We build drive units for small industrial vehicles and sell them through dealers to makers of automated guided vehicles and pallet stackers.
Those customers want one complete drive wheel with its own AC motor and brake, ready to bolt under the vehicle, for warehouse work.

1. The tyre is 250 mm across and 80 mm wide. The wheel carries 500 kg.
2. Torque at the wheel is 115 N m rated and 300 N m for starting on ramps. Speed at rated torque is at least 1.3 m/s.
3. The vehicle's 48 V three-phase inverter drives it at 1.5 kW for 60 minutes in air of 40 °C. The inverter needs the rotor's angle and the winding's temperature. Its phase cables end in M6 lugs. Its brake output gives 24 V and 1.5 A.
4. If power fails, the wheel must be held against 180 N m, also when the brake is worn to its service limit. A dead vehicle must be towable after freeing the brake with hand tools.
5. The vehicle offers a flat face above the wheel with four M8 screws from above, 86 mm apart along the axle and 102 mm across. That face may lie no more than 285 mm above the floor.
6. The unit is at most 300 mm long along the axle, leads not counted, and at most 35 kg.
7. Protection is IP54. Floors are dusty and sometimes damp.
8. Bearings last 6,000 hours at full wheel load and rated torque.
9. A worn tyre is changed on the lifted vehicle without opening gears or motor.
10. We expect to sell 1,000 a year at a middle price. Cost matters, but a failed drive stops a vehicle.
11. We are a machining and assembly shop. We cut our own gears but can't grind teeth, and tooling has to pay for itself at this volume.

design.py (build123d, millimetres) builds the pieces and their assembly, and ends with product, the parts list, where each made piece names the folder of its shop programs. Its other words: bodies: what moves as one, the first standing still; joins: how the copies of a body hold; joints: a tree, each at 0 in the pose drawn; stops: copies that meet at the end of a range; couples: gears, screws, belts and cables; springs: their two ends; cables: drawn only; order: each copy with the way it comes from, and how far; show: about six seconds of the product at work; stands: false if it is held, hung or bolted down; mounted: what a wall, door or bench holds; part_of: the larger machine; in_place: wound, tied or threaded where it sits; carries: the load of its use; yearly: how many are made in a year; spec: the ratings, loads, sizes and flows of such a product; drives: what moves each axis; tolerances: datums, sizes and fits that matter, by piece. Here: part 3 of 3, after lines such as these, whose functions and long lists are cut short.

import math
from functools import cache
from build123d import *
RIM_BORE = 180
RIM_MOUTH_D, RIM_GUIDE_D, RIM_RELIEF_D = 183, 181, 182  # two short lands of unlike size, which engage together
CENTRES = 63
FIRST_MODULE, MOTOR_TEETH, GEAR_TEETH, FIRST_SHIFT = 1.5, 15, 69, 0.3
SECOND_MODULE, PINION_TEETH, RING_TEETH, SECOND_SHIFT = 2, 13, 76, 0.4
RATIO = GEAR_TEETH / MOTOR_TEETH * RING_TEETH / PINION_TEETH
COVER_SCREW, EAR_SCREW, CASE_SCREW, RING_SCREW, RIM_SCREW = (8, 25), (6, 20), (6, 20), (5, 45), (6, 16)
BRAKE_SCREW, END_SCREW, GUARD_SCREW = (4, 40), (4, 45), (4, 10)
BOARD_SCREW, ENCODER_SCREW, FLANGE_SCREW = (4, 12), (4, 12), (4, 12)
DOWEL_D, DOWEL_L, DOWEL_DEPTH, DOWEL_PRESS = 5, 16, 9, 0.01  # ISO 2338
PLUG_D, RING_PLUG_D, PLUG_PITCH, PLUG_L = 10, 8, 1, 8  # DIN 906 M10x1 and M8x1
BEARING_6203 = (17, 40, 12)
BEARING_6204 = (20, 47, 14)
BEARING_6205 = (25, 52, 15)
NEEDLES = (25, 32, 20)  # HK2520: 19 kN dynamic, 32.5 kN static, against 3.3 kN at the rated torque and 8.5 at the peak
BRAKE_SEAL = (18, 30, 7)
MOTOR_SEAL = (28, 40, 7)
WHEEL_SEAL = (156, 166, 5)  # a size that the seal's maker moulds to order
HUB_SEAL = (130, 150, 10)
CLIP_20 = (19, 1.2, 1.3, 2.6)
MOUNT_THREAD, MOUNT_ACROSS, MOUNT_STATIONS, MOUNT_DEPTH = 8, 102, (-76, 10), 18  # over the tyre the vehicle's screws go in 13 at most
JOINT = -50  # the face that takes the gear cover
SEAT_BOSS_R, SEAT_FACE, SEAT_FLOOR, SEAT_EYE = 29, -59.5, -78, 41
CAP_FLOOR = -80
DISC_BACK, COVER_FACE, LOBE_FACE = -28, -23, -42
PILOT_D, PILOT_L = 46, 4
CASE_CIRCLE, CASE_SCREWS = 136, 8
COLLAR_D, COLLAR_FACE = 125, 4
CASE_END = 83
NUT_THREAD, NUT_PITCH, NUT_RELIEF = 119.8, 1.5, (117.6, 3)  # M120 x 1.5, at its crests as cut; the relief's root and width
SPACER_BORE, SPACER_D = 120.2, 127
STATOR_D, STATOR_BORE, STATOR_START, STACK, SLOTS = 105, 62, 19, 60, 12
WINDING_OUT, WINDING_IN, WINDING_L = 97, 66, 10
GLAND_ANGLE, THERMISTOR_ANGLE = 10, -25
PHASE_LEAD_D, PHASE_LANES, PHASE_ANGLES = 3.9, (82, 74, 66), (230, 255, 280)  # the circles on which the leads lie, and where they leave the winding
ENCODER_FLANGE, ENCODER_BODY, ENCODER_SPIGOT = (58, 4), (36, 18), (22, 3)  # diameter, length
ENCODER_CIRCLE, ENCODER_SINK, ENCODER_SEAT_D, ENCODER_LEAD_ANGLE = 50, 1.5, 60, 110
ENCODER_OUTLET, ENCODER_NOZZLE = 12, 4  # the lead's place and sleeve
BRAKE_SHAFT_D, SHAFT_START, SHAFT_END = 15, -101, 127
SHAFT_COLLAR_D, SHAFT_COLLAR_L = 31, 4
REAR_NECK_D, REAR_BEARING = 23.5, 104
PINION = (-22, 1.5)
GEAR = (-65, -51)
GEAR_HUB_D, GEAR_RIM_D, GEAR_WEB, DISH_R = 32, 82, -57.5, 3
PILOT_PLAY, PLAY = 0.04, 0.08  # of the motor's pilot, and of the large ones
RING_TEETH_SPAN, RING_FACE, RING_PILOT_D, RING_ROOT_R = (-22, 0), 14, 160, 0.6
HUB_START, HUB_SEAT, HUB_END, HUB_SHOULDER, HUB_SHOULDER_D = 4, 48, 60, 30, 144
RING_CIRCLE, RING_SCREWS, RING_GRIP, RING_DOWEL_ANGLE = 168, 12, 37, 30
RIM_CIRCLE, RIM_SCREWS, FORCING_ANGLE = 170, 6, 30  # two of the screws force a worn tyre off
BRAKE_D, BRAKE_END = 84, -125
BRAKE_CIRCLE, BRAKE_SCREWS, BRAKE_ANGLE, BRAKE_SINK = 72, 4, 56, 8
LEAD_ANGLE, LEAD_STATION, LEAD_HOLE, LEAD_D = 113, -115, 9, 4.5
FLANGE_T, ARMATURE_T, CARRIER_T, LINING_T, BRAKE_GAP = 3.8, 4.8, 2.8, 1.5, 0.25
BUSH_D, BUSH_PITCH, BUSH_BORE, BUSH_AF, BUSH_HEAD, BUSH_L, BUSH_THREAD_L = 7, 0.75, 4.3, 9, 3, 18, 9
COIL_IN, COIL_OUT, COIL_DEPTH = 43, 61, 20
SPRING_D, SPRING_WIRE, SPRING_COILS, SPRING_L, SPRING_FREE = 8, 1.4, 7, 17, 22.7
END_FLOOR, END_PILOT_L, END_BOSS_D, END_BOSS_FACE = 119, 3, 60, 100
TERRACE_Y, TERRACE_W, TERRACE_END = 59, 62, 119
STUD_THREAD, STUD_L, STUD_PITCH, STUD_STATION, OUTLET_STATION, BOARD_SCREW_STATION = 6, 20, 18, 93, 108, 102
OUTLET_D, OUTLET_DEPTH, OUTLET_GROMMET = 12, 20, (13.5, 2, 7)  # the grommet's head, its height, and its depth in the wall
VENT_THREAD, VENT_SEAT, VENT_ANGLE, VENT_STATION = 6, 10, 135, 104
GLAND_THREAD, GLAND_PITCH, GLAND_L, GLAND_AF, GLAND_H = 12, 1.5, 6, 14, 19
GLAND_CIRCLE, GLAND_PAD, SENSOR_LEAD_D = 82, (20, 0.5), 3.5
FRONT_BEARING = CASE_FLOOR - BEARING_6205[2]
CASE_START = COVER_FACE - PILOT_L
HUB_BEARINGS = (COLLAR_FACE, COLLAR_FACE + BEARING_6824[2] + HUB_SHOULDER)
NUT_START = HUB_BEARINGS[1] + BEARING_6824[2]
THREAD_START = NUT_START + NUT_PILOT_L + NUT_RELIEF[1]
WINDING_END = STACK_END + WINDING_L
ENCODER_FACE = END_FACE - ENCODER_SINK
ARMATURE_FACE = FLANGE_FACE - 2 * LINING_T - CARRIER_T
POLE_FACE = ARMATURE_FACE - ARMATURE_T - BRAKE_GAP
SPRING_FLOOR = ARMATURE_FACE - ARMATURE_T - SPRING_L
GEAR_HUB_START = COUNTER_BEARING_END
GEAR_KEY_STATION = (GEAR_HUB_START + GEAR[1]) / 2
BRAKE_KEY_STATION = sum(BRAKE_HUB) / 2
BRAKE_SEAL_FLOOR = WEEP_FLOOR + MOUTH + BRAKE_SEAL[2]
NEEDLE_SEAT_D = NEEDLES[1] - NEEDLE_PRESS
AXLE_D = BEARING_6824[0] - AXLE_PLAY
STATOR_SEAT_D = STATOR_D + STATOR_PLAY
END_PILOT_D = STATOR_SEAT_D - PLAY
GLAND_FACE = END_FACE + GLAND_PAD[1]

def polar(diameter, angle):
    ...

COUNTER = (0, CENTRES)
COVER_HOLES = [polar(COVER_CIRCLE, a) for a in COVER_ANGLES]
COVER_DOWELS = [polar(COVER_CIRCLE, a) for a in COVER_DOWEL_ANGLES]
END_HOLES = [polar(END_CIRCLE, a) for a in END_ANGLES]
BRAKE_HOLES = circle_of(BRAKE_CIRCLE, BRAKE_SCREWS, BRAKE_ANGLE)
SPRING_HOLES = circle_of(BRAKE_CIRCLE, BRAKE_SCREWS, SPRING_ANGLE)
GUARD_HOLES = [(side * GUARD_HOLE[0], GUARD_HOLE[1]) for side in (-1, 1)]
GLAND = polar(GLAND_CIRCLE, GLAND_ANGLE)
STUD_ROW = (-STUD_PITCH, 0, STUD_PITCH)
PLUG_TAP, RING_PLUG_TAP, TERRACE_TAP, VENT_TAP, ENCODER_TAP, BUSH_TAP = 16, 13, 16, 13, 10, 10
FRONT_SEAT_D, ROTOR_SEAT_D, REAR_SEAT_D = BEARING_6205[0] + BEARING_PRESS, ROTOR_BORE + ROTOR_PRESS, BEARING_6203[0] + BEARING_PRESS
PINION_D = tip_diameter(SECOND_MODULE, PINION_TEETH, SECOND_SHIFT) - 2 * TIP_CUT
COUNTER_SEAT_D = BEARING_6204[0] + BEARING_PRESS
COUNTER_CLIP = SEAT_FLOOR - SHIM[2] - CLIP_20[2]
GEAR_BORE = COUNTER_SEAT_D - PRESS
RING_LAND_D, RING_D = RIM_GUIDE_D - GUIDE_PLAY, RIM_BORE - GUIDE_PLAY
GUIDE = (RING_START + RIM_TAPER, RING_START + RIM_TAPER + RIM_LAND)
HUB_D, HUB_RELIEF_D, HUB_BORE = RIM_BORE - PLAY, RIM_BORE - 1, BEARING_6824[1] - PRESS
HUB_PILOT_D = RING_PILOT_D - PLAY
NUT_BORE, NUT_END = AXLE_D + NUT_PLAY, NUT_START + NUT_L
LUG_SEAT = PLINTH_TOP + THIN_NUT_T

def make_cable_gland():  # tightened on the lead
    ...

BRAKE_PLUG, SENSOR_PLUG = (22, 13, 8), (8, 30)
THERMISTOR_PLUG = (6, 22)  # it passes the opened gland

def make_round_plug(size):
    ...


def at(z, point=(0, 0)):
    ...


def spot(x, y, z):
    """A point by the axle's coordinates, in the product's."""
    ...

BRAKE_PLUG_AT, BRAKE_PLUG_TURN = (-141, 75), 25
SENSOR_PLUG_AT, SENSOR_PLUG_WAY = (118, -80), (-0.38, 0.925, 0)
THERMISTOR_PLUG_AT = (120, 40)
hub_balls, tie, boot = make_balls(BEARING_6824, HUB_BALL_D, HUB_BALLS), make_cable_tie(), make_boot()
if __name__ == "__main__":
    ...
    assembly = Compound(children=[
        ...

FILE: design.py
        at(GLAND_FACE, GLAND) * make_cable_gland(),  # Cable gland-1
        Location(Plane((*SENSOR_PLUG_AT, SENSOR_PLUG[0] / 2), z_dir=SENSOR_PLUG_WAY)) * make_round_plug(SENSOR_PLUG),  # Sensor plug-1
        Location(Plane((*THERMISTOR_PLUG_AT, THERMISTOR_PLUG[0] / 2), z_dir=(-1, 0, 0))) * make_round_plug(THERMISTOR_PLUG),  # Thermistor plug-1
        *[at(MOUNT_STATIONS[1]) * Rot(0, turn, 0) * tie for turn in (0, 180)],  # Cable tie
    ])


def made(folder, material, finish, **more):
    return {"folder": folder, "material": material, "finish": finish, **more}


def bought(name, material, finish, grams, **more):
    return {"bought": name, "material": material, "finish": finish, "grams": grams, **more}


def cap_screw(size, finish="blackened steel"):
    return {"bought": f"ISO4762 M{size[0]}x{size[1]}", "finish": finish}


def copies(name, count):
    return [f"{name}-{k}" for k in range(1, count + 1)]


def put(names, way, travel):
    return {"put": [names] if isinstance(names, str) else names, "from": way, "travel": travel}


def hinge(name, y=0):
    return {"name": name, "type": "hinge", "on": "frame", "moves": name, "at": spot(0, y, 0), "axis": MOTOR_SIDE}


def on_frame(point, way=None):
    return ["frame", list(point), list(way)] if way else ["frame", list(point)]


def outward(angle):
    return [0, *[round(v, 4) for v in polar(2, angle)]]


def phase_lead(x, lane, start):
    """From the winding round the bearing's boss, and up through its outlet into the lug: long enough to be fed through with the end housing drawn off."""
    foot = TERRACE_Y - OUTLET_GROMMET[2] - 4.5
    bend = (x**2 + foot**2 - lane**2 / 4) / (lane + 2 * x)
    first, last = start - 25, math.degrees(math.atan2(foot, x - bend))
    return [on_frame(spot(*polar((WINDING_IN + WINDING_OUT) / 2, start), WINDING_END), MOTOR_SIDE),
            *[on_frame(spot(*polar(lane, a), OUTLET_STATION), outward(a - 90)) for a in (first + (last - first) * k / 3 for k in range(4))],
            on_frame(spot(x, foot, OUTLET_STATION), ABOVE), on_frame(spot(x, TERRACE_Y + LUG_SEAT, OUTLET_STATION), ABOVE)]


def brake_wire(side):
    """From the end of the brake lead's sheath to one pole of the plug."""
    way, (dx, dy) = (*polar(2, BRAKE_PLUG_TURN), 0), polar(side * BRAKE_PLUG[1] / 2, BRAKE_PLUG_TURN + 90)
    return [on_frame(SHEATH_END, SHEATH_WAY), on_frame((BRAKE_PLUG_AT[0] + dx, BRAKE_PLUG_AT[1] + dy, BRAKE_PLUG[2] / 2), way)]


SHEATH_END, SHEATH_WAY = (-153, 66, LEAD_D / 2), (0.7, 0.71, 0)
MOTOR_SIDE, BRAKE_SIDE, ABOVE, BELOW = [1, 0, 0], [-1, 0, 0], [0, 0, 1], [0, 0, -1]
BLACK, CASE_STEEL = "#26282a paint", "case-hardening steel 16MnCr5"
MOTOR = "frameless permanent-magnet AC motor 105 x 60, 8 poles, 48 V 1.5 kW, 3000 rpm, 4.8 N m"  # 13.7 kPa in the air gap, 35 at the peak of 12.4 N m
ENCODER = "absolute magnetic shaft-end encoder, sine and cosine, 5 V, IP65, flange 58"
HUB_BEARING = "thin section bearing 6824, 120 x 150 x 16, radial, 33 kN"  # static; 29 kN dynamic, against 7.8 at the rated load and torque; clearance C4, for the warm axle
NEEDLE_BEARING = "drawn cup needle bearing HK2520, 25 x 32 x 20"
RATED_TORQUE, PEAK_TORQUE, MOTOR_RPM, WHEEL_LOAD_KG = 115, 300, 3000, 500

product = {
    "name": "AGV drive wheel 250 x 80 with AC motor and brake",
    "yearly": 1000,
    "pieces": {
        "Housing": made("housing", "ductile iron", BLACK),
        "Gear cover": made("gear_cover", "ductile iron", BLACK),
        "Motor case": made("motor_case", "ductile iron", "phosphated steel",
                           threads=[{"male": True, "d": NUT_THREAD, "pitch": NUT_PITCH, "from": [0, 0, THREAD_START], "to": [0, 0, CASE_END]}]),
        "End housing": made("end_housing", "aluminium A356", "aluminium"),
        "Motor shaft": made("motor_shaft", CASE_STEEL, "ground steel"),
        "Countershaft": made("countershaft", CASE_STEEL, "ground steel"),
        "First gear": made("first_gear", CASE_STEEL, "steel"),
        "Ring gear": made("ring_gear", "alloy steel 42CrMo4", "blackened steel"),
        "Wheel hub": made("wheel_hub", "ductile iron", "phosphated steel"),
        "Bearing spacer": made("bearing_spacer", "mild steel S235", "phosphated steel"),
        "Hub nut": made("hub_nut", "steel C45", "blackened steel", threads=[{"male": False, "d": NUT_THREAD, "pitch": NUT_PITCH, "from": [0, 0, THREAD_START], "to": [0, 0, NUT_END]}]),
        "Rim": made("rim", "ductile iron", BLACK),
        "Tyre": made("tyre", "rubber NR", "#2e3134 rubber"),
        "Magnet body": made("magnet_body", "mild steel S235", "zinc steel",
                            threads=[{"male": False, "d": BUSH_D, "pitch": BUSH_PITCH, "from": [*p, POLE_FACE], "to": [*p, POLE_FACE - BUSH_TAP]} for p in BRAKE_HOLES]),
        "Armature": made("armature", "mild steel S235", "phosphated steel"),
        "Brake flange": made("brake_flange", "mild steel S235", "phosphated steel"),
        "Disc carrier": made("disc_carrier", "mild steel S235", "phosphated steel"),
        "Lining": made("lining", "bakelite", "#5a4632 plastic"),  # a phenolic friction compound with a coefficient of 0.35
        "Brake hub": made("brake_hub", "steel C45", "blackened steel"),
        "Spacer bush": made("spacer_bush", "free-cutting steel 11SMnPb30", "zinc steel",
                            threads=[{"male": True, "d": BUSH_D, "pitch": BUSH_PITCH, "from": [0, 0, -BUSH_L], "to": [0, 0, BUSH_THREAD_L - BUSH_L]}]),
        "Brake spring": made("brake_spring", "spring steel", "phosphated steel"),
        "Dust band": made("dust_band", "rubber FKM", "black rubber"),
        "Brake guard": made("brake_guard", "mild steel S235", BLACK),
        "Terminal board": made("terminal_board", "bakelite", "black plastic"),
        "Stator core": bought(MOTOR, "laminated silicon steel", "steel", 1750),
        "Stator winding": bought(MOTOR, "copper", "copper", 620),
        "Rotor core": bought(MOTOR, "laminated silicon steel", "steel", 900),
        "Rotor magnets": bought(MOTOR, "neodymium", "nickel-plated", 260),
        "Thermistor": bought("winding thermistor KTY84-130", "glass in PTFE", "white plastic", 1),
        "Brake coil": bought("brake coil 24 V DC 30 W, 755 turns, class F, wound on its former with its lead, for a spring-applied brake 8 N m", "copper in epoxy", "copper", 142),
        "Front bearing inner ring": {"bought": "BEARING 6205"},
        "Front bearing outer ring": {"bought": "BEARING 6205"},
        "Counter bearing inner ring": {"bought": "BEARING 6204"},
        "Counter bearing outer ring": {"bought": "BEARING 6204"},
        "Rear bearing inner ring": {"bought": "BEARING 6203"},
        "Rear bearing outer ring": {"bought": "BEARING 6203"},
        "Encoder magnet": bought(ENCODER, "samarium cobalt in a brass cap", "brass", 12),
        "Encoder reader": bought(ENCODER, "aluminium", "aluminium", 55),
        "Hub bearing inner ring": bought(HUB_BEARING, "bearing steel", "ground steel", 215),
        "Hub bearing outer ring": bought(HUB_BEARING, "bearing steel", "ground steel", 250),
        "Hub bearing balls": bought(HUB_BEARING, "steel balls in a brass cage", "brass", 95),
        "Needle bearing cup": bought(NEEDLE_BEARING, "case-hardened sheet steel", "bright steel", 18),
        "Needle bearing needles": bought(NEEDLE_BEARING, "bearing steel", "bright steel", 15),
        # The four shaft seals and the cap are rubber on a steel case, and the lips have a garter spring
        "Brake seal": bought("rotary shaft seal 18 x 30 x 7, type A, nbr", "rubber", "black rubber", 6),
        "Slinger": bought("rubber slinger ring 18 x 28 x 2, nbr", "rubber", "black rubber", 0.9),
        "Motor seal": bought("rotary shaft seal 28 x 40 x 7, type A, nbr", "rubber", "black rubber", 10),
        "Wheel seal": bought("rotary shaft seal 156 x 166 x 5, outward lip, nbr", "rubber", "black rubber", 28),
        "Hub seal": bought("rotary shaft seal 130 x 150 x 10, type AS with dust lip, nbr", "rubber", "black rubber", 85),

        "Sealing cap": bought("bore sealing cap 47 x 4, rubber-coated steel", "rubber", "#33373a rubber", 14),
        "Cover O-ring": bought("O-ring 130 x 1.8, nbr", "rubber", "black rubber", 1.3),
        "Screw O-ring": bought("O-ring 15 x 2, nbr", "rubber", "black rubber", 0.2),
        "Hub O-ring": bought("O-ring 156 x 1.5, nbr", "rubber", "black rubber", 1.1),
        "Grease plug": bought("taper screw plug DIN906 M10x1, steel, hexagon socket 5", "mild steel S235", "blackened steel", 4,
                              threads=[{"male": True, "d": PLUG_D, "pitch": PLUG_PITCH, "from": [0, 0, 0], "to": [0, 0, -PLUG_L]}]),
        "Ring plug": bought("taper screw plug DIN906 M8x1, steel, hexagon socket 4", "mild steel S235", "blackened steel", 2.5,
                            threads=[{"male": True, "d": RING_PLUG_D, "pitch": PLUG_PITCH, "from": [0, 0, 0], "to": [0, 0, -PLUG_L]}]),
        "Breather": bought("gearbox breather plug M10x1, taper, with baffle and filter, hexagon 11", "mild steel S235", "zinc steel", 11,
                           threads=[{"male": True, "d": PLUG_D, "pitch": PLUG_PITCH, "from": [0, 0, 0], "to": [0, 0, -PLUG_L]}]),
        "Vent plug": bought("membrane vent plug M6, IP67, hexagon socket 3", "stainless steel 304", "stainless steel", 2.5,
                            threads=[{"male": True, "d": VENT_THREAD, "pitch": 1, "from": [0, 0, 0], "to": [0, 0, -6]}]),
        "Front bearing circlip": bought("shaft circlip DIN 471 25 x 1.2, groove 23.9 x 1.3", "spring steel", "blackened steel", 2),
        "Countershaft circlip": bought("shaft circlip DIN 471 20 x 1.2, groove 19 x 1.3", "spring steel", "blackened steel", 1.3),
        "Brake hub circlip": bought("shaft circlip DIN 471 15 x 1, groove 14.3 x 1.1", "spring steel", "blackened steel", 0.7),
        "Bore circlip": bought("bore circlip DIN 472 47 x 1.75, groove 49.5 x 1.85", "spring steel", "blackened steel", 6.5),
        "Wave washer": bought("wave spring washer for bearing 6203, 39.6 x 33 x 0.5, 80 N", "spring steel", "bright steel", 1.5, flexible=True),
        "Shim": bought("shim ring 20 x 28 x 0.5, steel, DIN 988", "steel", "bright steel", 1.2),
        "Gear key": bought("parallel key DIN6885 A 6 x 6 x 12, steel C45", "steel C45", "bright steel", 3),
        "Brake key": bought("parallel key DIN6885 A 5 x 5 x 10, steel C45", "steel C45", "bright steel", 1.8),
        "Dowel": {"bought": f"ISO2338 {DOWEL_D}x{DOWEL_L}"},
        "Cover screw, thread lock": cap_screw(COVER_SCREW),
        "Ear screw, thread lock": {"bought": f"ISO10642 M{EAR_SCREW[0]}x{EAR_SCREW[1]}"},
        "Case screw, thread lock": cap_screw(CASE_SCREW),
        "Ring screw, thread lock": cap_screw(RING_SCREW),
        "Rim screw, thread lock": cap_screw(RIM_SCREW),
        "End screw, thread lock": cap_screw(END_SCREW, "zinc steel"),
        "Brake screw, thread lock": cap_screw(BRAKE_SCREW, "zinc steel"),
        "Guard screw, thread lock": cap_screw(GUARD_SCREW, "zinc steel"),
        "Board screw, thread lock": cap_screw(BOARD_SCREW, "zinc steel"),
        "Encoder screw, thread lock": cap_screw(ENCODER_SCREW, "zinc steel"),
        "Flange screw, thread lock": {"bought": f"ISO10642 M{FLANGE_SCREW[0]}x{FLANGE_SCREW[1]}"},
        "Terminal stud": {"bought": f"ISO4017 M{STUD_THREAD}x{STUD_L}", "material": "brass", "finish": "brass"},
        "Phase lug": bought("crimp ring terminal M6, 6 mm2, bent 90 degrees", "copper", "tin-plated", 2),
        "Outlet grommet": bought("slit rubber cable grommet for a 12 mm hole, 4 mm cable", "rubber", "black rubber", 1.6),
        "Thin nut": {"bought": f"ISO4035 M{STUD_THREAD}", "material": "brass", "finish": "brass"},
        "Terminal washer": bought("spring lock washer M6, DIN 127 B, 6.1 x 11.8 x 1.6", "zinc steel", "zinc steel", 0.9),
        "Terminal nut": {"bought": f"ISO4032 M{STUD_THREAD}", "material": "brass", "finish": "brass"},
        "Red boot": bought("terminal boot M6, red", "rubber", "#d8404e rubber", 1),
        "Green boot": bought("terminal boot M6, green", "rubber", "#4fb89a rubber", 1),
        "Yellow boot": bought("terminal boot M6, yellow", "rubber", "#eee6b4 rubber", 1),
        "Brake grommet": bought("barbed rubber cable grommet for a 9 mm hole, 4.5 mm cable, fkm", "rubber", "black rubber", 0.5),
        "Cable gland": bought("brass cable gland M12 x 1.5, cable 3 to 6.5 mm, IP68", "brass", "nickel-plated", 15,
                              threads=[{"male": True, "d": GLAND_THREAD, "pitch": GLAND_PITCH, "from": [0, 0, 0], "to": [0, 0, -GLAND_L]}]),
        "Brake plug": bought("keyed plug, 2 poles, 24 V 5 A", "PA6", "white plastic", 3),
        "Sensor plug": bought("keyed plug, 6 poles, 30 V 1 A", "PA6", "black plastic", 4),
        "Thermistor plug": bought("keyed plug, 2 poles, 30 V 1 A", "PA6", "black plastic", 2),
        "Cable tie": bought("cable tie 2.5 x 100, nylon, 80 N", "pa66", "natural white nylon", 0.3, flexible=True),
    },
    "bodies": {
        "frame": ["Housing-1"],
        "wheel": ["Ring gear-1", "Wheel hub-1", "Rim-1", "Tyre-1", "Dowel-4", "Hub seal-1", "Hub O-ring-1", "Ring plug-1", *copies("Hub bearing outer ring", 2), *copies("Hub bearing balls", 2),
                  *copies("Ring screw, thread lock", RING_SCREWS), *copies("Rim screw, thread lock", RIM_SCREWS)],
        "countershaft": ["Countershaft-1", "First gear-1", "Gear key-1", "Shim-1", "Counter bearing inner ring-1", "Countershaft circlip-1", "Needle bearing needles-1"],
        "rotor": ["Motor shaft-1", "Rotor core-1", "Rotor magnets-1", "Front bearing inner ring-1", "Front bearing circlip-1", "Rear bearing inner ring-1",
                  "Encoder magnet-1", "Slinger-1", "Brake hub-1", "Brake key-1", "Brake hub circlip-1", "Disc carrier-1", *copies("Lining", 2)],
        "armature": ["Armature-1"],
    },
    "joins": [
        *[[a, b, "press"] for a, b in (
            ("Dowel-1", "Housing-1"), ("Dowel-2", "Housing-1"), ("Dowel-3", "Gear cover-1"), ("Dowel-4", "Ring gear-1"),
            ("Sealing cap-1", "Housing-1"), ("Brake seal-1", "Housing-1"),
            ("Needle bearing cup-1", "Gear cover-1"), ("Wheel seal-1", "Gear cover-1"), ("Motor seal-1", "Motor case-1"), ("Slinger-1", "Motor shaft-1"),
            ("Rotor core-1", "Motor shaft-1"), ("Front bearing inner ring-1", "Motor shaft-1"), ("Rear bearing inner ring-1", "Motor shaft-1"),
            ("First gear-1", "Countershaft-1"), ("Counter bearing inner ring-1", "Countershaft-1"),
            ("Hub bearing outer ring-1", "Wheel hub-1"), ("Hub bearing outer ring-2", "Wheel hub-1"), ("Hub seal-1", "Wheel hub-1"),
            ("Dust band-1", "Magnet body-1"), ("Brake grommet-1", "Magnet body-1"),
            *[(grommet, "End housing-1") for grommet in copies("Outlet grommet", 3)],
            ("Red boot-1", "Phase lug-1"), ("Green boot-1", "Phase lug-2"), ("Yellow boot-1", "Phase lug-3"))],
        *[[a, b, "snap"] for a, b in (
            ("Bore circlip-1", "Housing-1"), ("Countershaft circlip-1", "Countershaft-1"), ("Front bearing circlip-1", "Motor shaft-1"),
            ("Brake hub circlip-1", "Motor shaft-1"))],
        *[[a, b, "glue"] for a, b in (
            ("Lining-1", "Disc carrier-1"), ("Lining-2", "Disc carrier-1"), ("Brake coil-1", "Magnet body-1"), ("Thermistor-1", "Stator winding-1"),
            ("Encoder magnet-1", "Motor shaft-1"), ("Stator core-1", "Motor case-1"))],  # these two with a retaining compound for 175 C
        *[[stud, "Terminal board-1", "glue"] for stud in copies("Terminal stud", 3)],  # their heads are potted in epoxy, 2 deep
        ["Tyre-1", "Rim-1", "overmould"],  # vulcanised onto the blasted and primed seat: 0.07 MPa of shear at the peak torque
        *[[tie, "Housing-1", "linked"] for tie in copies("Cable tie", 2)],
    ],
    "joints": [
        hinge("wheel"), hinge("countershaft", CENTRES), hinge("rotor"),
        {"name": "brake", "type": "slide", "on": "frame", "moves": "armature", "at": spot(0, 0, ARMATURE_FACE), "axis": BRAKE_SIDE, "range": [0, BRAKE_GAP]},
    ],
    "stops": [
        {"joint": "brake", "at": 0, "between": ["Armature-1", "Lining-1"]},
        {"joint": "brake", "at": BRAKE_GAP, "between": ["Armature-1", "Magnet body-1"]},
    ],
    "couples": [
        {"follows": "countershaft", "drive": "wheel", "ratio": RING_TEETH / PINION_TEETH, "between": ["Countershaft-1", "Ring gear-1"]},
        {"follows": "rotor", "drive": "countershaft", "ratio": -GEAR_TEETH / MOTOR_TEETH, "between": ["Motor shaft-1", "First gear-1"]},
    ],
    "springs": [
        {"copy": name, "from": ["frame", spot(*p, SPRING_FLOOR)], "to": ["armature", spot(*p, SPRING_FLOOR + SPRING_L)]}
        for name, p in zip(copies("Brake spring", BRAKE_SCREWS), SPRING_HOLES)],
    "drives": [{"joint": "wheel", "by": ["Stator core-1", "Rotor core-1"], "rated": RATED_TORQUE, "peak": PEAK_TORQUE, "speed": round(6 * MOTOR_RPM / RATIO), "brake": True}],
    # Inverter, fuse, contactor and stop button are the vehicle's. Its stop opens the contactor and the brake's supply, so the springs close the brake.
    # Motor: 3 x 31 V AC from the 48 V inverter, 33 A, 86 A at peak, to the three M6 studs; the winding's 6 mm2 leads end in lugs on the same studs.
    # The traction supply floats, as on all battery trucks, so there is no earth terminal.
    # 1.5 kW is the rating for 60 minutes. The motor then loses 125 W, and its case warms by 45 K; the inverter cuts back by the thermistor.
    # Brake: 24 V DC, 1.25 A, from the inverter's brake output with its suppressor, by the two-pole plug and its lead to the coil.
    # Encoder: 5 V DC, 30 mA, from the inverter by the six-pole plug: supply, 0 V, and the pairs of sine and cosine, which give rotor angle and speed.
    # Thermistor: 2 mA from the inverter's temperature input, by its own lead and plug.
    "cables": [
        *[{"d": PHASE_LEAD_D, "finish": f"{colour} plastic", "through": phase_lead(x, lane, start)}
          for x, lane, start, colour in zip(STUD_ROW, PHASE_LANES, PHASE_ANGLES, ("red", "green", "yellow"))],
        {"d": LEAD_D, "finish": "black rubber", "through": [
            on_frame(spot(*polar(COIL_OUT, LEAD_ANGLE), LEAD_STATION), outward(LEAD_ANGLE)), on_frame(spot(*polar(BRAKE_D, LEAD_ANGLE), LEAD_STATION), outward(LEAD_ANGLE)),
            on_frame((-125, -33, 174), (-0.65, -0.75, 0)), on_frame((-145, -45, 155), (-0.5, -0.1, -0.86)), on_frame((-160, -44, 111), (-0.24, 0.05, -0.97)),
            on_frame((-176, -39, 38), (-0.27, 0.05, -0.96)), on_frame((-195, -20, LEAD_D / 2), (-0.15, 1, 0)), on_frame((-186, 22, LEAD_D / 2), (0.42, 0.9, 0)),
            on_frame(SHEATH_END, SHEATH_WAY)]},
        *[{"d": 1.8, "finish": f"{colour} plastic", "through": brake_wire(side)} for side, colour in ((-1, "red"), (1, "yellow"))],
        {"d": SENSOR_LEAD_D, "finish": "black rubber", "through": [
            on_frame(spot(*polar(ENCODER_BODY[0] + 2 * ENCODER_NOZZLE, ENCODER_LEAD_ANGLE), ENCODER_FACE + ENCODER_OUTLET), outward(ENCODER_LEAD_ANGLE)),
            on_frame((132, -22, 169), (-0.25, -0.75, 0.6)),
            on_frame((123, -42, 174), (-0.7, -0.6, -0.35)), on_frame((102, -50, 165), (-0.8, -0.35, -0.5)), on_frame((89, -65, 130), (0, -0.15, -1)),
            on_frame((100, -50, 50), (0.4, 0.2, -0.9)), on_frame((145, -58, 2), (0.05, -1, 0)), on_frame((143, -100, 2), (-0.05, -1, 0)),
            on_frame((133, -113, 2), (-1, 0, 0)), on_frame((*SENSOR_PLUG_AT, SENSOR_PLUG[0] / 2), SENSOR_PLUG_WAY)]},
        {"d": SENSOR_LEAD_D, "finish": "black rubber", "through": [
            on_frame(spot(*polar((WINDING_IN + WINDING_OUT) / 2, THERMISTOR_ANGLE), WINDING_END + 3), MOTOR_SIDE), on_frame(spot(*GLAND, END_FLOOR - 1), MOTOR_SIDE),
            on_frame(spot(*GLAND, GLAND_FACE + GLAND_H), MOTOR_SIDE), on_frame((162, 41, 110), BELOW), on_frame((152, 41, 35), (-0.2, 0, -1)),
            on_frame((*THERMISTOR_PLUG_AT, THERMISTOR_PLUG[0] / 2), BRAKE_SIDE)]},
    ],
    "order": [
        {"put": ["Housing-1"]},
        put(["Counter bearing outer ring-1", "Counter bearing inner ring-1"], MOTOR_SIDE, 120),
        put("Bore circlip-1", MOTOR_SIDE, 110),
        put("Grease plug-1", BELOW, 20),
        put(copies("Dowel", 2), MOTOR_SIDE, 90),
        {"group": "cover", "steps": [
            {"put": ["Gear cover-1"]},
            put(["Needle bearing cup-1", "Needle bearing needles-1"], BRAKE_SIDE, 30),
            put(["Wheel seal-1", "Dowel-3"], MOTOR_SIDE, 20),
            put("Countershaft-1", MOTOR_SIDE, 80),
            put("Gear key-1", ABOVE, 70),
            put("First gear-1", BRAKE_SIDE, 45),
            put("Cover O-ring-1", BRAKE_SIDE, 45)]},
        put("@cover", MOTOR_SIDE, 120),  # the bearing's inner ring is backed through the cap's bore as the countershaft goes in
        put(copies("Cover screw, thread lock", len(COVER_HOLES)) + copies("Ear screw, thread lock", 2), MOTOR_SIDE, 100),
        put("Shim-1", BRAKE_SIDE, 20),
        put("Countershaft circlip-1", BRAKE_SIDE, 20),
        put("Sealing cap-1", BRAKE_SIDE, 20),
        {"group": "rotor", "steps": [
            {"put": ["Motor shaft-1"]},
            put(["Front bearing inner ring-1", "Front bearing outer ring-1"], MOTOR_SIDE, 150),
            put("Front bearing circlip-1", MOTOR_SIDE, 135),
            put(["Rotor core-1", "Rotor magnets-1"], MOTOR_SIDE, 125),
            put(["Rear bearing inner ring-1", "Rear bearing outer ring-1"], MOTOR_SIDE, 35),
            put("Encoder magnet-1", MOTOR_SIDE, 20)]},
        {"group": "motor", "steps": [
            {"put": ["Motor case-1"]},
            put(["Stator core-1", "Stator winding-1"], MOTOR_SIDE, 90),
            put("Motor seal-1", BRAKE_SIDE, 20),
            put("Thermistor-1", MOTOR_SIDE, 15),
            put("@rotor", MOTOR_SIDE, 210)]},
        put(copies("Screw O-ring", len(COVER_HOLES)), MOTOR_SIDE, 60),
        put("@motor", MOTOR_SIDE, 140),
        put(copies("Case screw, thread lock", CASE_SCREWS), MOTOR_SIDE, 175),
        put("Brake seal-1", BRAKE_SIDE, 40),  # in sight, over a sleeve on the shaft's end and up the cone
        put("Slinger-1", BRAKE_SIDE, 30),
        {"group": "hub", "steps": [
            {"put": ["Wheel hub-1"]},
            put(["Hub bearing outer ring-1", "Hub bearing balls-1", "Hub bearing inner ring-1"], BRAKE_SIDE, 30),
            put("Bearing spacer-1", MOTOR_SIDE, 70),
            put(["Hub bearing outer ring-2", "Hub bearing balls-2", "Hub bearing inner ring-2"], MOTOR_SIDE, 40),
            put("Hub seal-1", MOTOR_SIDE, 20),
            put("Hub O-ring-1", BRAKE_SIDE, 15),
            {"group": "ring", "steps": [{"put": ["Ring gear-1"]}, put("Dowel-4", MOTOR_SIDE, 20)]},
            put("@ring", BRAKE_SIDE, 25),
            put(copies("Ring screw, thread lock", RING_SCREWS), MOTOR_SIDE, 85)]},
        put("@hub", MOTOR_SIDE, 180),
        put("Hub nut-1", MOTOR_SIDE, 75),
        # Each chamber is filled with fluid grease through its own port: 100 ml at the ring's plug, 30 ml at the breather.
        put("Ring plug-1", BELOW, 20),
        put("Breather-1", [0, 1, 0], 20),
        {"group": "end", "steps": [
            {"put": ["End housing-1"]},
            put("Wave washer-1", BRAKE_SIDE, 50),  # stuck in with grease
            put("Cable gland-1", MOTOR_SIDE, 20),
            put("Vent plug-1", outward(VENT_ANGLE), 30)]},
        put("@end", MOTOR_SIDE, 60),  # the leads, with their lugs and plug, are fed out through its holes first
        put(copies("End screw, thread lock", len(END_HOLES)), MOTOR_SIDE, 60),
        put("Encoder reader-1", MOTOR_SIDE, 25),
        put(copies("Encoder screw, thread lock", 2), MOTOR_SIDE, 30),
        {"group": "terminals", "steps": [
            {"put": ["Terminal board-1"]},
            put(copies("Terminal stud", 3), BELOW, 35),
            put(copies("Thin nut", 3), ABOVE, 25)]},
        put("@terminals", ABOVE, 25),
        put(copies("Board screw, thread lock", 2), ABOVE, 40),
        put(copies("Outlet grommet", 3), ABOVE, 40),
        put(copies("Phase lug", 3), ABOVE, 25),
        put(copies("Terminal washer", 3), ABOVE, 25),
        put(copies("Terminal nut", 3), ABOVE, 25),
        put(["Red boot-1", "Green boot-1", "Yellow boot-1"], ABOVE, 25),
        {"group": "tyre", "steps": [{"put": ["Rim-1"]}, put("Tyre-1", BRAKE_SIDE, 90)]},  # it is wound on raw and cured there, not slid on
        put("@tyre", MOTOR_SIDE, 200),
        put(copies("Rim screw, thread lock", RIM_SCREWS), MOTOR_SIDE, 100),
        put("Brake key-1", ABOVE, 30),
        put("Brake hub-1", BRAKE_SIDE, 25),
        put("Brake hub circlip-1", BRAKE_SIDE, 15),
        put("Brake flange-1", BRAKE_SIDE, 25),
        put(copies("Flange screw, thread lock", 2), BRAKE_SIDE, 30),
        {"group": "disc", "steps": [{"put": ["Disc carrier-1"]}, put("Lining-1", BRAKE_SIDE, 10), put("Lining-2", MOTOR_SIDE, 10)]},
        put("@disc", BRAKE_SIDE, 25),
        {"group": "magnet", "steps": [
            {"put": ["Magnet body-1"]},
            put("Brake coil-1", MOTOR_SIDE, 30),  # its lead goes out through the hole first; then it is potted, and the plug is crimped on
            put("Brake grommet-1", outward(LEAD_ANGLE), 25),
            put(copies("Brake spring", BRAKE_SCREWS), MOTOR_SIDE, 30),
            put("Armature-1", MOTOR_SIDE, 30),
            put(copies("Spacer bush", BRAKE_SCREWS), MOTOR_SIDE, 25),
            put("Dust band-1", MOTOR_SIDE, 35)]},
        put("@magnet", BRAKE_SIDE, 35),
        put(copies("Brake screw, thread lock", BRAKE_SCREWS), BRAKE_SIDE, 60),
        put("Brake guard-1", BRAKE_SIDE, 60),  # the lead and its plug are fed out through the window first
        put(copies("Guard screw, thread lock", len(GUARD_HOLES)), BRAKE_SIDE, 70),
        put(["Brake plug-1", "Sensor plug-1", "Thermistor plug-1"], ABOVE, 15),
        {"put": copies("Cable tie", 2), "in_place": "tied"},
    ],
    "show": [
        {"move": {"brake": BRAKE_GAP}, "seconds": 0.4},
        {"move": {"wheel": 540}, "seconds": 3},
        {"move": {"wheel": 0}, "seconds": 2.4},
        {"move": {"brake": 0}, "seconds": 0.4},
    ],
    "tolerances": {
        "Housing": {"general": "ISO 2768-mK", "datums": [[0, -30, JOINT], *[[*p, JOINT - 4] for p in COVER_DOWELS]], "features": [
            *[{"at": [*p, JOINT - 4], "d": DOWEL_D, "size": "H7", "position": 0.02} for p in COVER_DOWELS],
            {"at": [*COUNTER, SEAT_FLOOR + 5], "d": BEARING_6204[1], "size": "H7", "position": 0.03, "ra": 1.6},
            {"at": [0, CENTRES + BEARING_6204[1] / 2 - 1.5, SEAT_FLOOR], "place": 0.05},
            {"at": [*COUNTER, CAP_FLOOR - 2], "d": BEARING_6204[1], "size": "H8"},
            {"at": [0, 0, BRAKE_SEAL_FLOOR - 3], "d": BRAKE_SEAL[1], "size": "H8", "position": 0.1, "ra": 1.6}]},
        "Gear cover": {"general": "ISO 2768-mK", "datums": [[0, -38, JOINT], *[[*p, JOINT + 4] for p in COVER_DOWELS]], "features": [
            *[{"at": [*p, JOINT + 4], "d": DOWEL_D, "size": "H7", "position": 0.02} for p in COVER_DOWELS],
            {"at": [*COUNTER, JOINT + 8], "d": NEEDLE_SEAT_D, "size": "H6", "position": 0.03, "ra": 1.6},
            {"at": [0, 0, COVER_FACE - 2], "d": PILOT_D, "size": "H7", "position": 0.03},
            {"at": [0, -55, COVER_FACE], "place": 0.05},
            {"at": [WHEEL_SEAL[0] / 2, 0, DISC_BACK + 2], "size": "h8", "position": 0.1}]},
        "Motor case": {"general": "ISO 2768-mK", "datums": [[0, -40, COVER_FACE], [PILOT_D / 2 - PILOT_PLAY / 2, 0, COVER_FACE - 2]], "features": [
            {"at": [PILOT_D / 2 - PILOT_PLAY / 2, 0, COVER_FACE - 2], "size": "js6"},
            {"at": [MOTOR_SEAL[1] / 2, 0, CASE_START + 4], "size": "H8", "position": 0.05, "ra": 1.6},
            {"at": [AXLE_D / 2, 0, COLLAR_FACE + 8], "size": "js6", "position": 0.03, "ra": 0.8},
            {"at": [COLLAR_D / 2 - 1, 0, COLLAR_FACE], "place": 0.05},
            {"at": [BEARING_6205[1] / 2, 0, FRONT_BEARING + 5], "size": "H7", "position": 0.03, "ra": 1.6},
            {"at": [STATOR_SEAT_D / 2, 0, STATOR_START + 20], "size": "JS7", "position": 0.05}]},
        "End housing": {"general": "ISO 2768-mK", "datums": [[56, 0, CASE_END], [END_PILOT_D / 2, 0, CASE_END - 1]], "features": [
            {"at": [END_PILOT_D / 2, 0, CASE_END - 1], "size": "js7"},
            {"at": [BEARING_6203[1] / 2, 0, REAR_BEARING + 8], "size": "H7", "position": 0.03, "ra": 1.6},
            {"at": [ENCODER_SPIGOT[0] / 2, 0, ENCODER_FACE - 2], "size": "H8", "position": 0.05}]},
        "Motor shaft": {"general": "ISO 2768-mK", "datums": [[SHAFT_COLLAR_D / 2 - 1, 0, FRONT_BEARING], [FRONT_SEAT_D / 2, 0, FRONT_BEARING + 8]], "features": [
            {"at": [FRONT_SEAT_D / 2, 0, FRONT_BEARING + 8], "size": "js5", "ra": 0.8},
            {"at": [REAR_SEAT_D / 2, 0, REAR_BEARING + 6], "size": "js5", "position": 0.02, "ra": 0.8},
            {"at": [ROTOR_SEAT_D / 2, 0, STATOR_START + 20], "size": "js6", "position": 0.02},
            {"at": [MOTOR_SEAL[0] / 2, 0, COVER_FACE], "size": "h8", "ra": 0.4},
            {"at": [BRAKE_SEAL[0] / 2, 0, BRAKE_SEAL_FLOOR - 2], "size": "h8", "ra": 0.4},
            {"at": [-BRAKE_SHAFT_D / 2, 0, BRAKE_KEY_STATION], "size": "h6"}]},
        "Countershaft": {"general": "ISO 2768-mK", "datums": [[NEEDLES[0] / 2 - 1.2, 0, GEAR[1]], [NEEDLES[0] / 2, 0, JOINT + 10]], "features": [
            {"at": [NEEDLES[0] / 2, 0, JOINT + 10], "size": "h5", "ra": 0.2},
            {"at": [-COUNTER_SEAT_D / 2, 0, SEAT_FLOOR + 7], "size": "js5", "position": 0.01, "ra": 0.8},
            {"at": [CLIP_20[0] / 2 + 0.25, 0, COUNTER_CLIP], "place": 0.05},
            {"at": [PINION_D / 2 - 2, 0, PINION[0]], "place": 0.1}]},
        "First gear": {"general": "ISO 2768-mK", "datums": [[-30, 0, GEAR[1]], [-GEAR_BORE / 2, 0, GEAR_KEY_STATION]], "features": [
            {"at": [-GEAR_BORE / 2, 0, GEAR_KEY_STATION], "size": "JS6", "ra": 0.8},
            {"at": [-GEAR_HUB_D / 2 + 2, 0, GEAR_HUB_START], "place": 0.05}]},
        "Wheel hub": {"general": "ISO 2768-mK", "datums": [[0, -86, RING_FACE], [HUB_BORE / 2, 0, HUB_BEARINGS[0] + 8]], "features": [
            {"at": [HUB_BORE / 2, 0, HUB_BEARINGS[0] + 8], "size": "JS7", "ra": 1.6},
            {"at": [HUB_BORE / 2, 0, HUB_BEARINGS[1] + 8], "size": "JS7", "position": 0.05, "ra": 1.6},
            *[{"at": [HUB_SHOULDER_D / 2 + 1.5, 0, z], "place": 0.025} for z in (HUB_BEARINGS[1] - HUB_SHOULDER, HUB_BEARINGS[1])],
            {"at": [HUB_PILOT_D / 2, 0, RING_FACE - 1], "size": "js7", "position": 0.04},
            {"at": [HUB_D / 2, 0, HUB_END - 5], "size": "js7", "position": 0.05}]},
        "Bearing spacer": {"general": "ISO 2768-mK", "datums": [[SPACER_D / 2 - 1, 0, 0], [SPACER_BORE / 2, 0, 10]], "features": [
            {"at": [SPACER_BORE / 2, 0, 10], "size": "H9"},
            {"at": [SPACER_D / 2 - 1, 0, HUB_SHOULDER], "place": 0.025}]},
        "Hub nut": {"general": "ISO 2768-mK", "datums": [[NUT_BORE / 2 + 2, 0, NUT_START], [NUT_BORE / 2, 0, NUT_START + 3]], "features": [
            {"at": [NUT_BORE / 2, 0, NUT_START + 3], "size": "H7", "ra": 1.6},
            {"at": [HUB_SEAL[0] / 2, 0, NUT_START + 4], "size": "h9", "position": 0.05, "ra": 0.4}]},
        "Ring gear": {"general": "ISO 2768-mK", "datums": [[0, -86, RING_FACE], [RING_PILOT_D / 2, 0, RING_FACE - 2]], "features": [
            {"at": [RING_PILOT_D / 2, 0, RING_FACE - 2], "size": "H7"},
            {"at": [WHEEL_SEAL[1] / 2, 0, DISC_BACK + 3], "size": "H9", "position": 0.05, "ra": 0.8},
            {"at": [RING_LAND_D / 2, 0, GUIDE[0] + 3], "size": "h8", "position": 0.05},
            {"at": [RING_D / 2, 0, 0], "size": "h11"}]},
        "Rim": {"general": "ISO 2768-mK", "datums": [[0, -85, HUB_END], [RIM_BORE / 2, 0, HUB_END - 5]], "features": [
            {"at": [RIM_BORE / 2, 0, HUB_END - 5], "size": "H8"},
            {"at": [RIM_GUIDE_D / 2, 0, GUIDE[0] + 5], "size": "H9", "position": 0.05}]},
    },
    "stands": False,
    "mounted": ["Housing-1"],
    "part_of": "automated guided vehicle",
    "carries": [{"on": ["Tyre-1"], "newtons": round(9.81 * WHEEL_LOAD_KG), "way": ABOVE}],
    "spec": {
        "grams": 29300,
        "volts": 48, "watts": 1500, "ip": 54, "rpm": MOTOR_RPM,
        "loads": [{"joint": "wheel", "newton_metres": RATED_TORQUE}],
    },
}
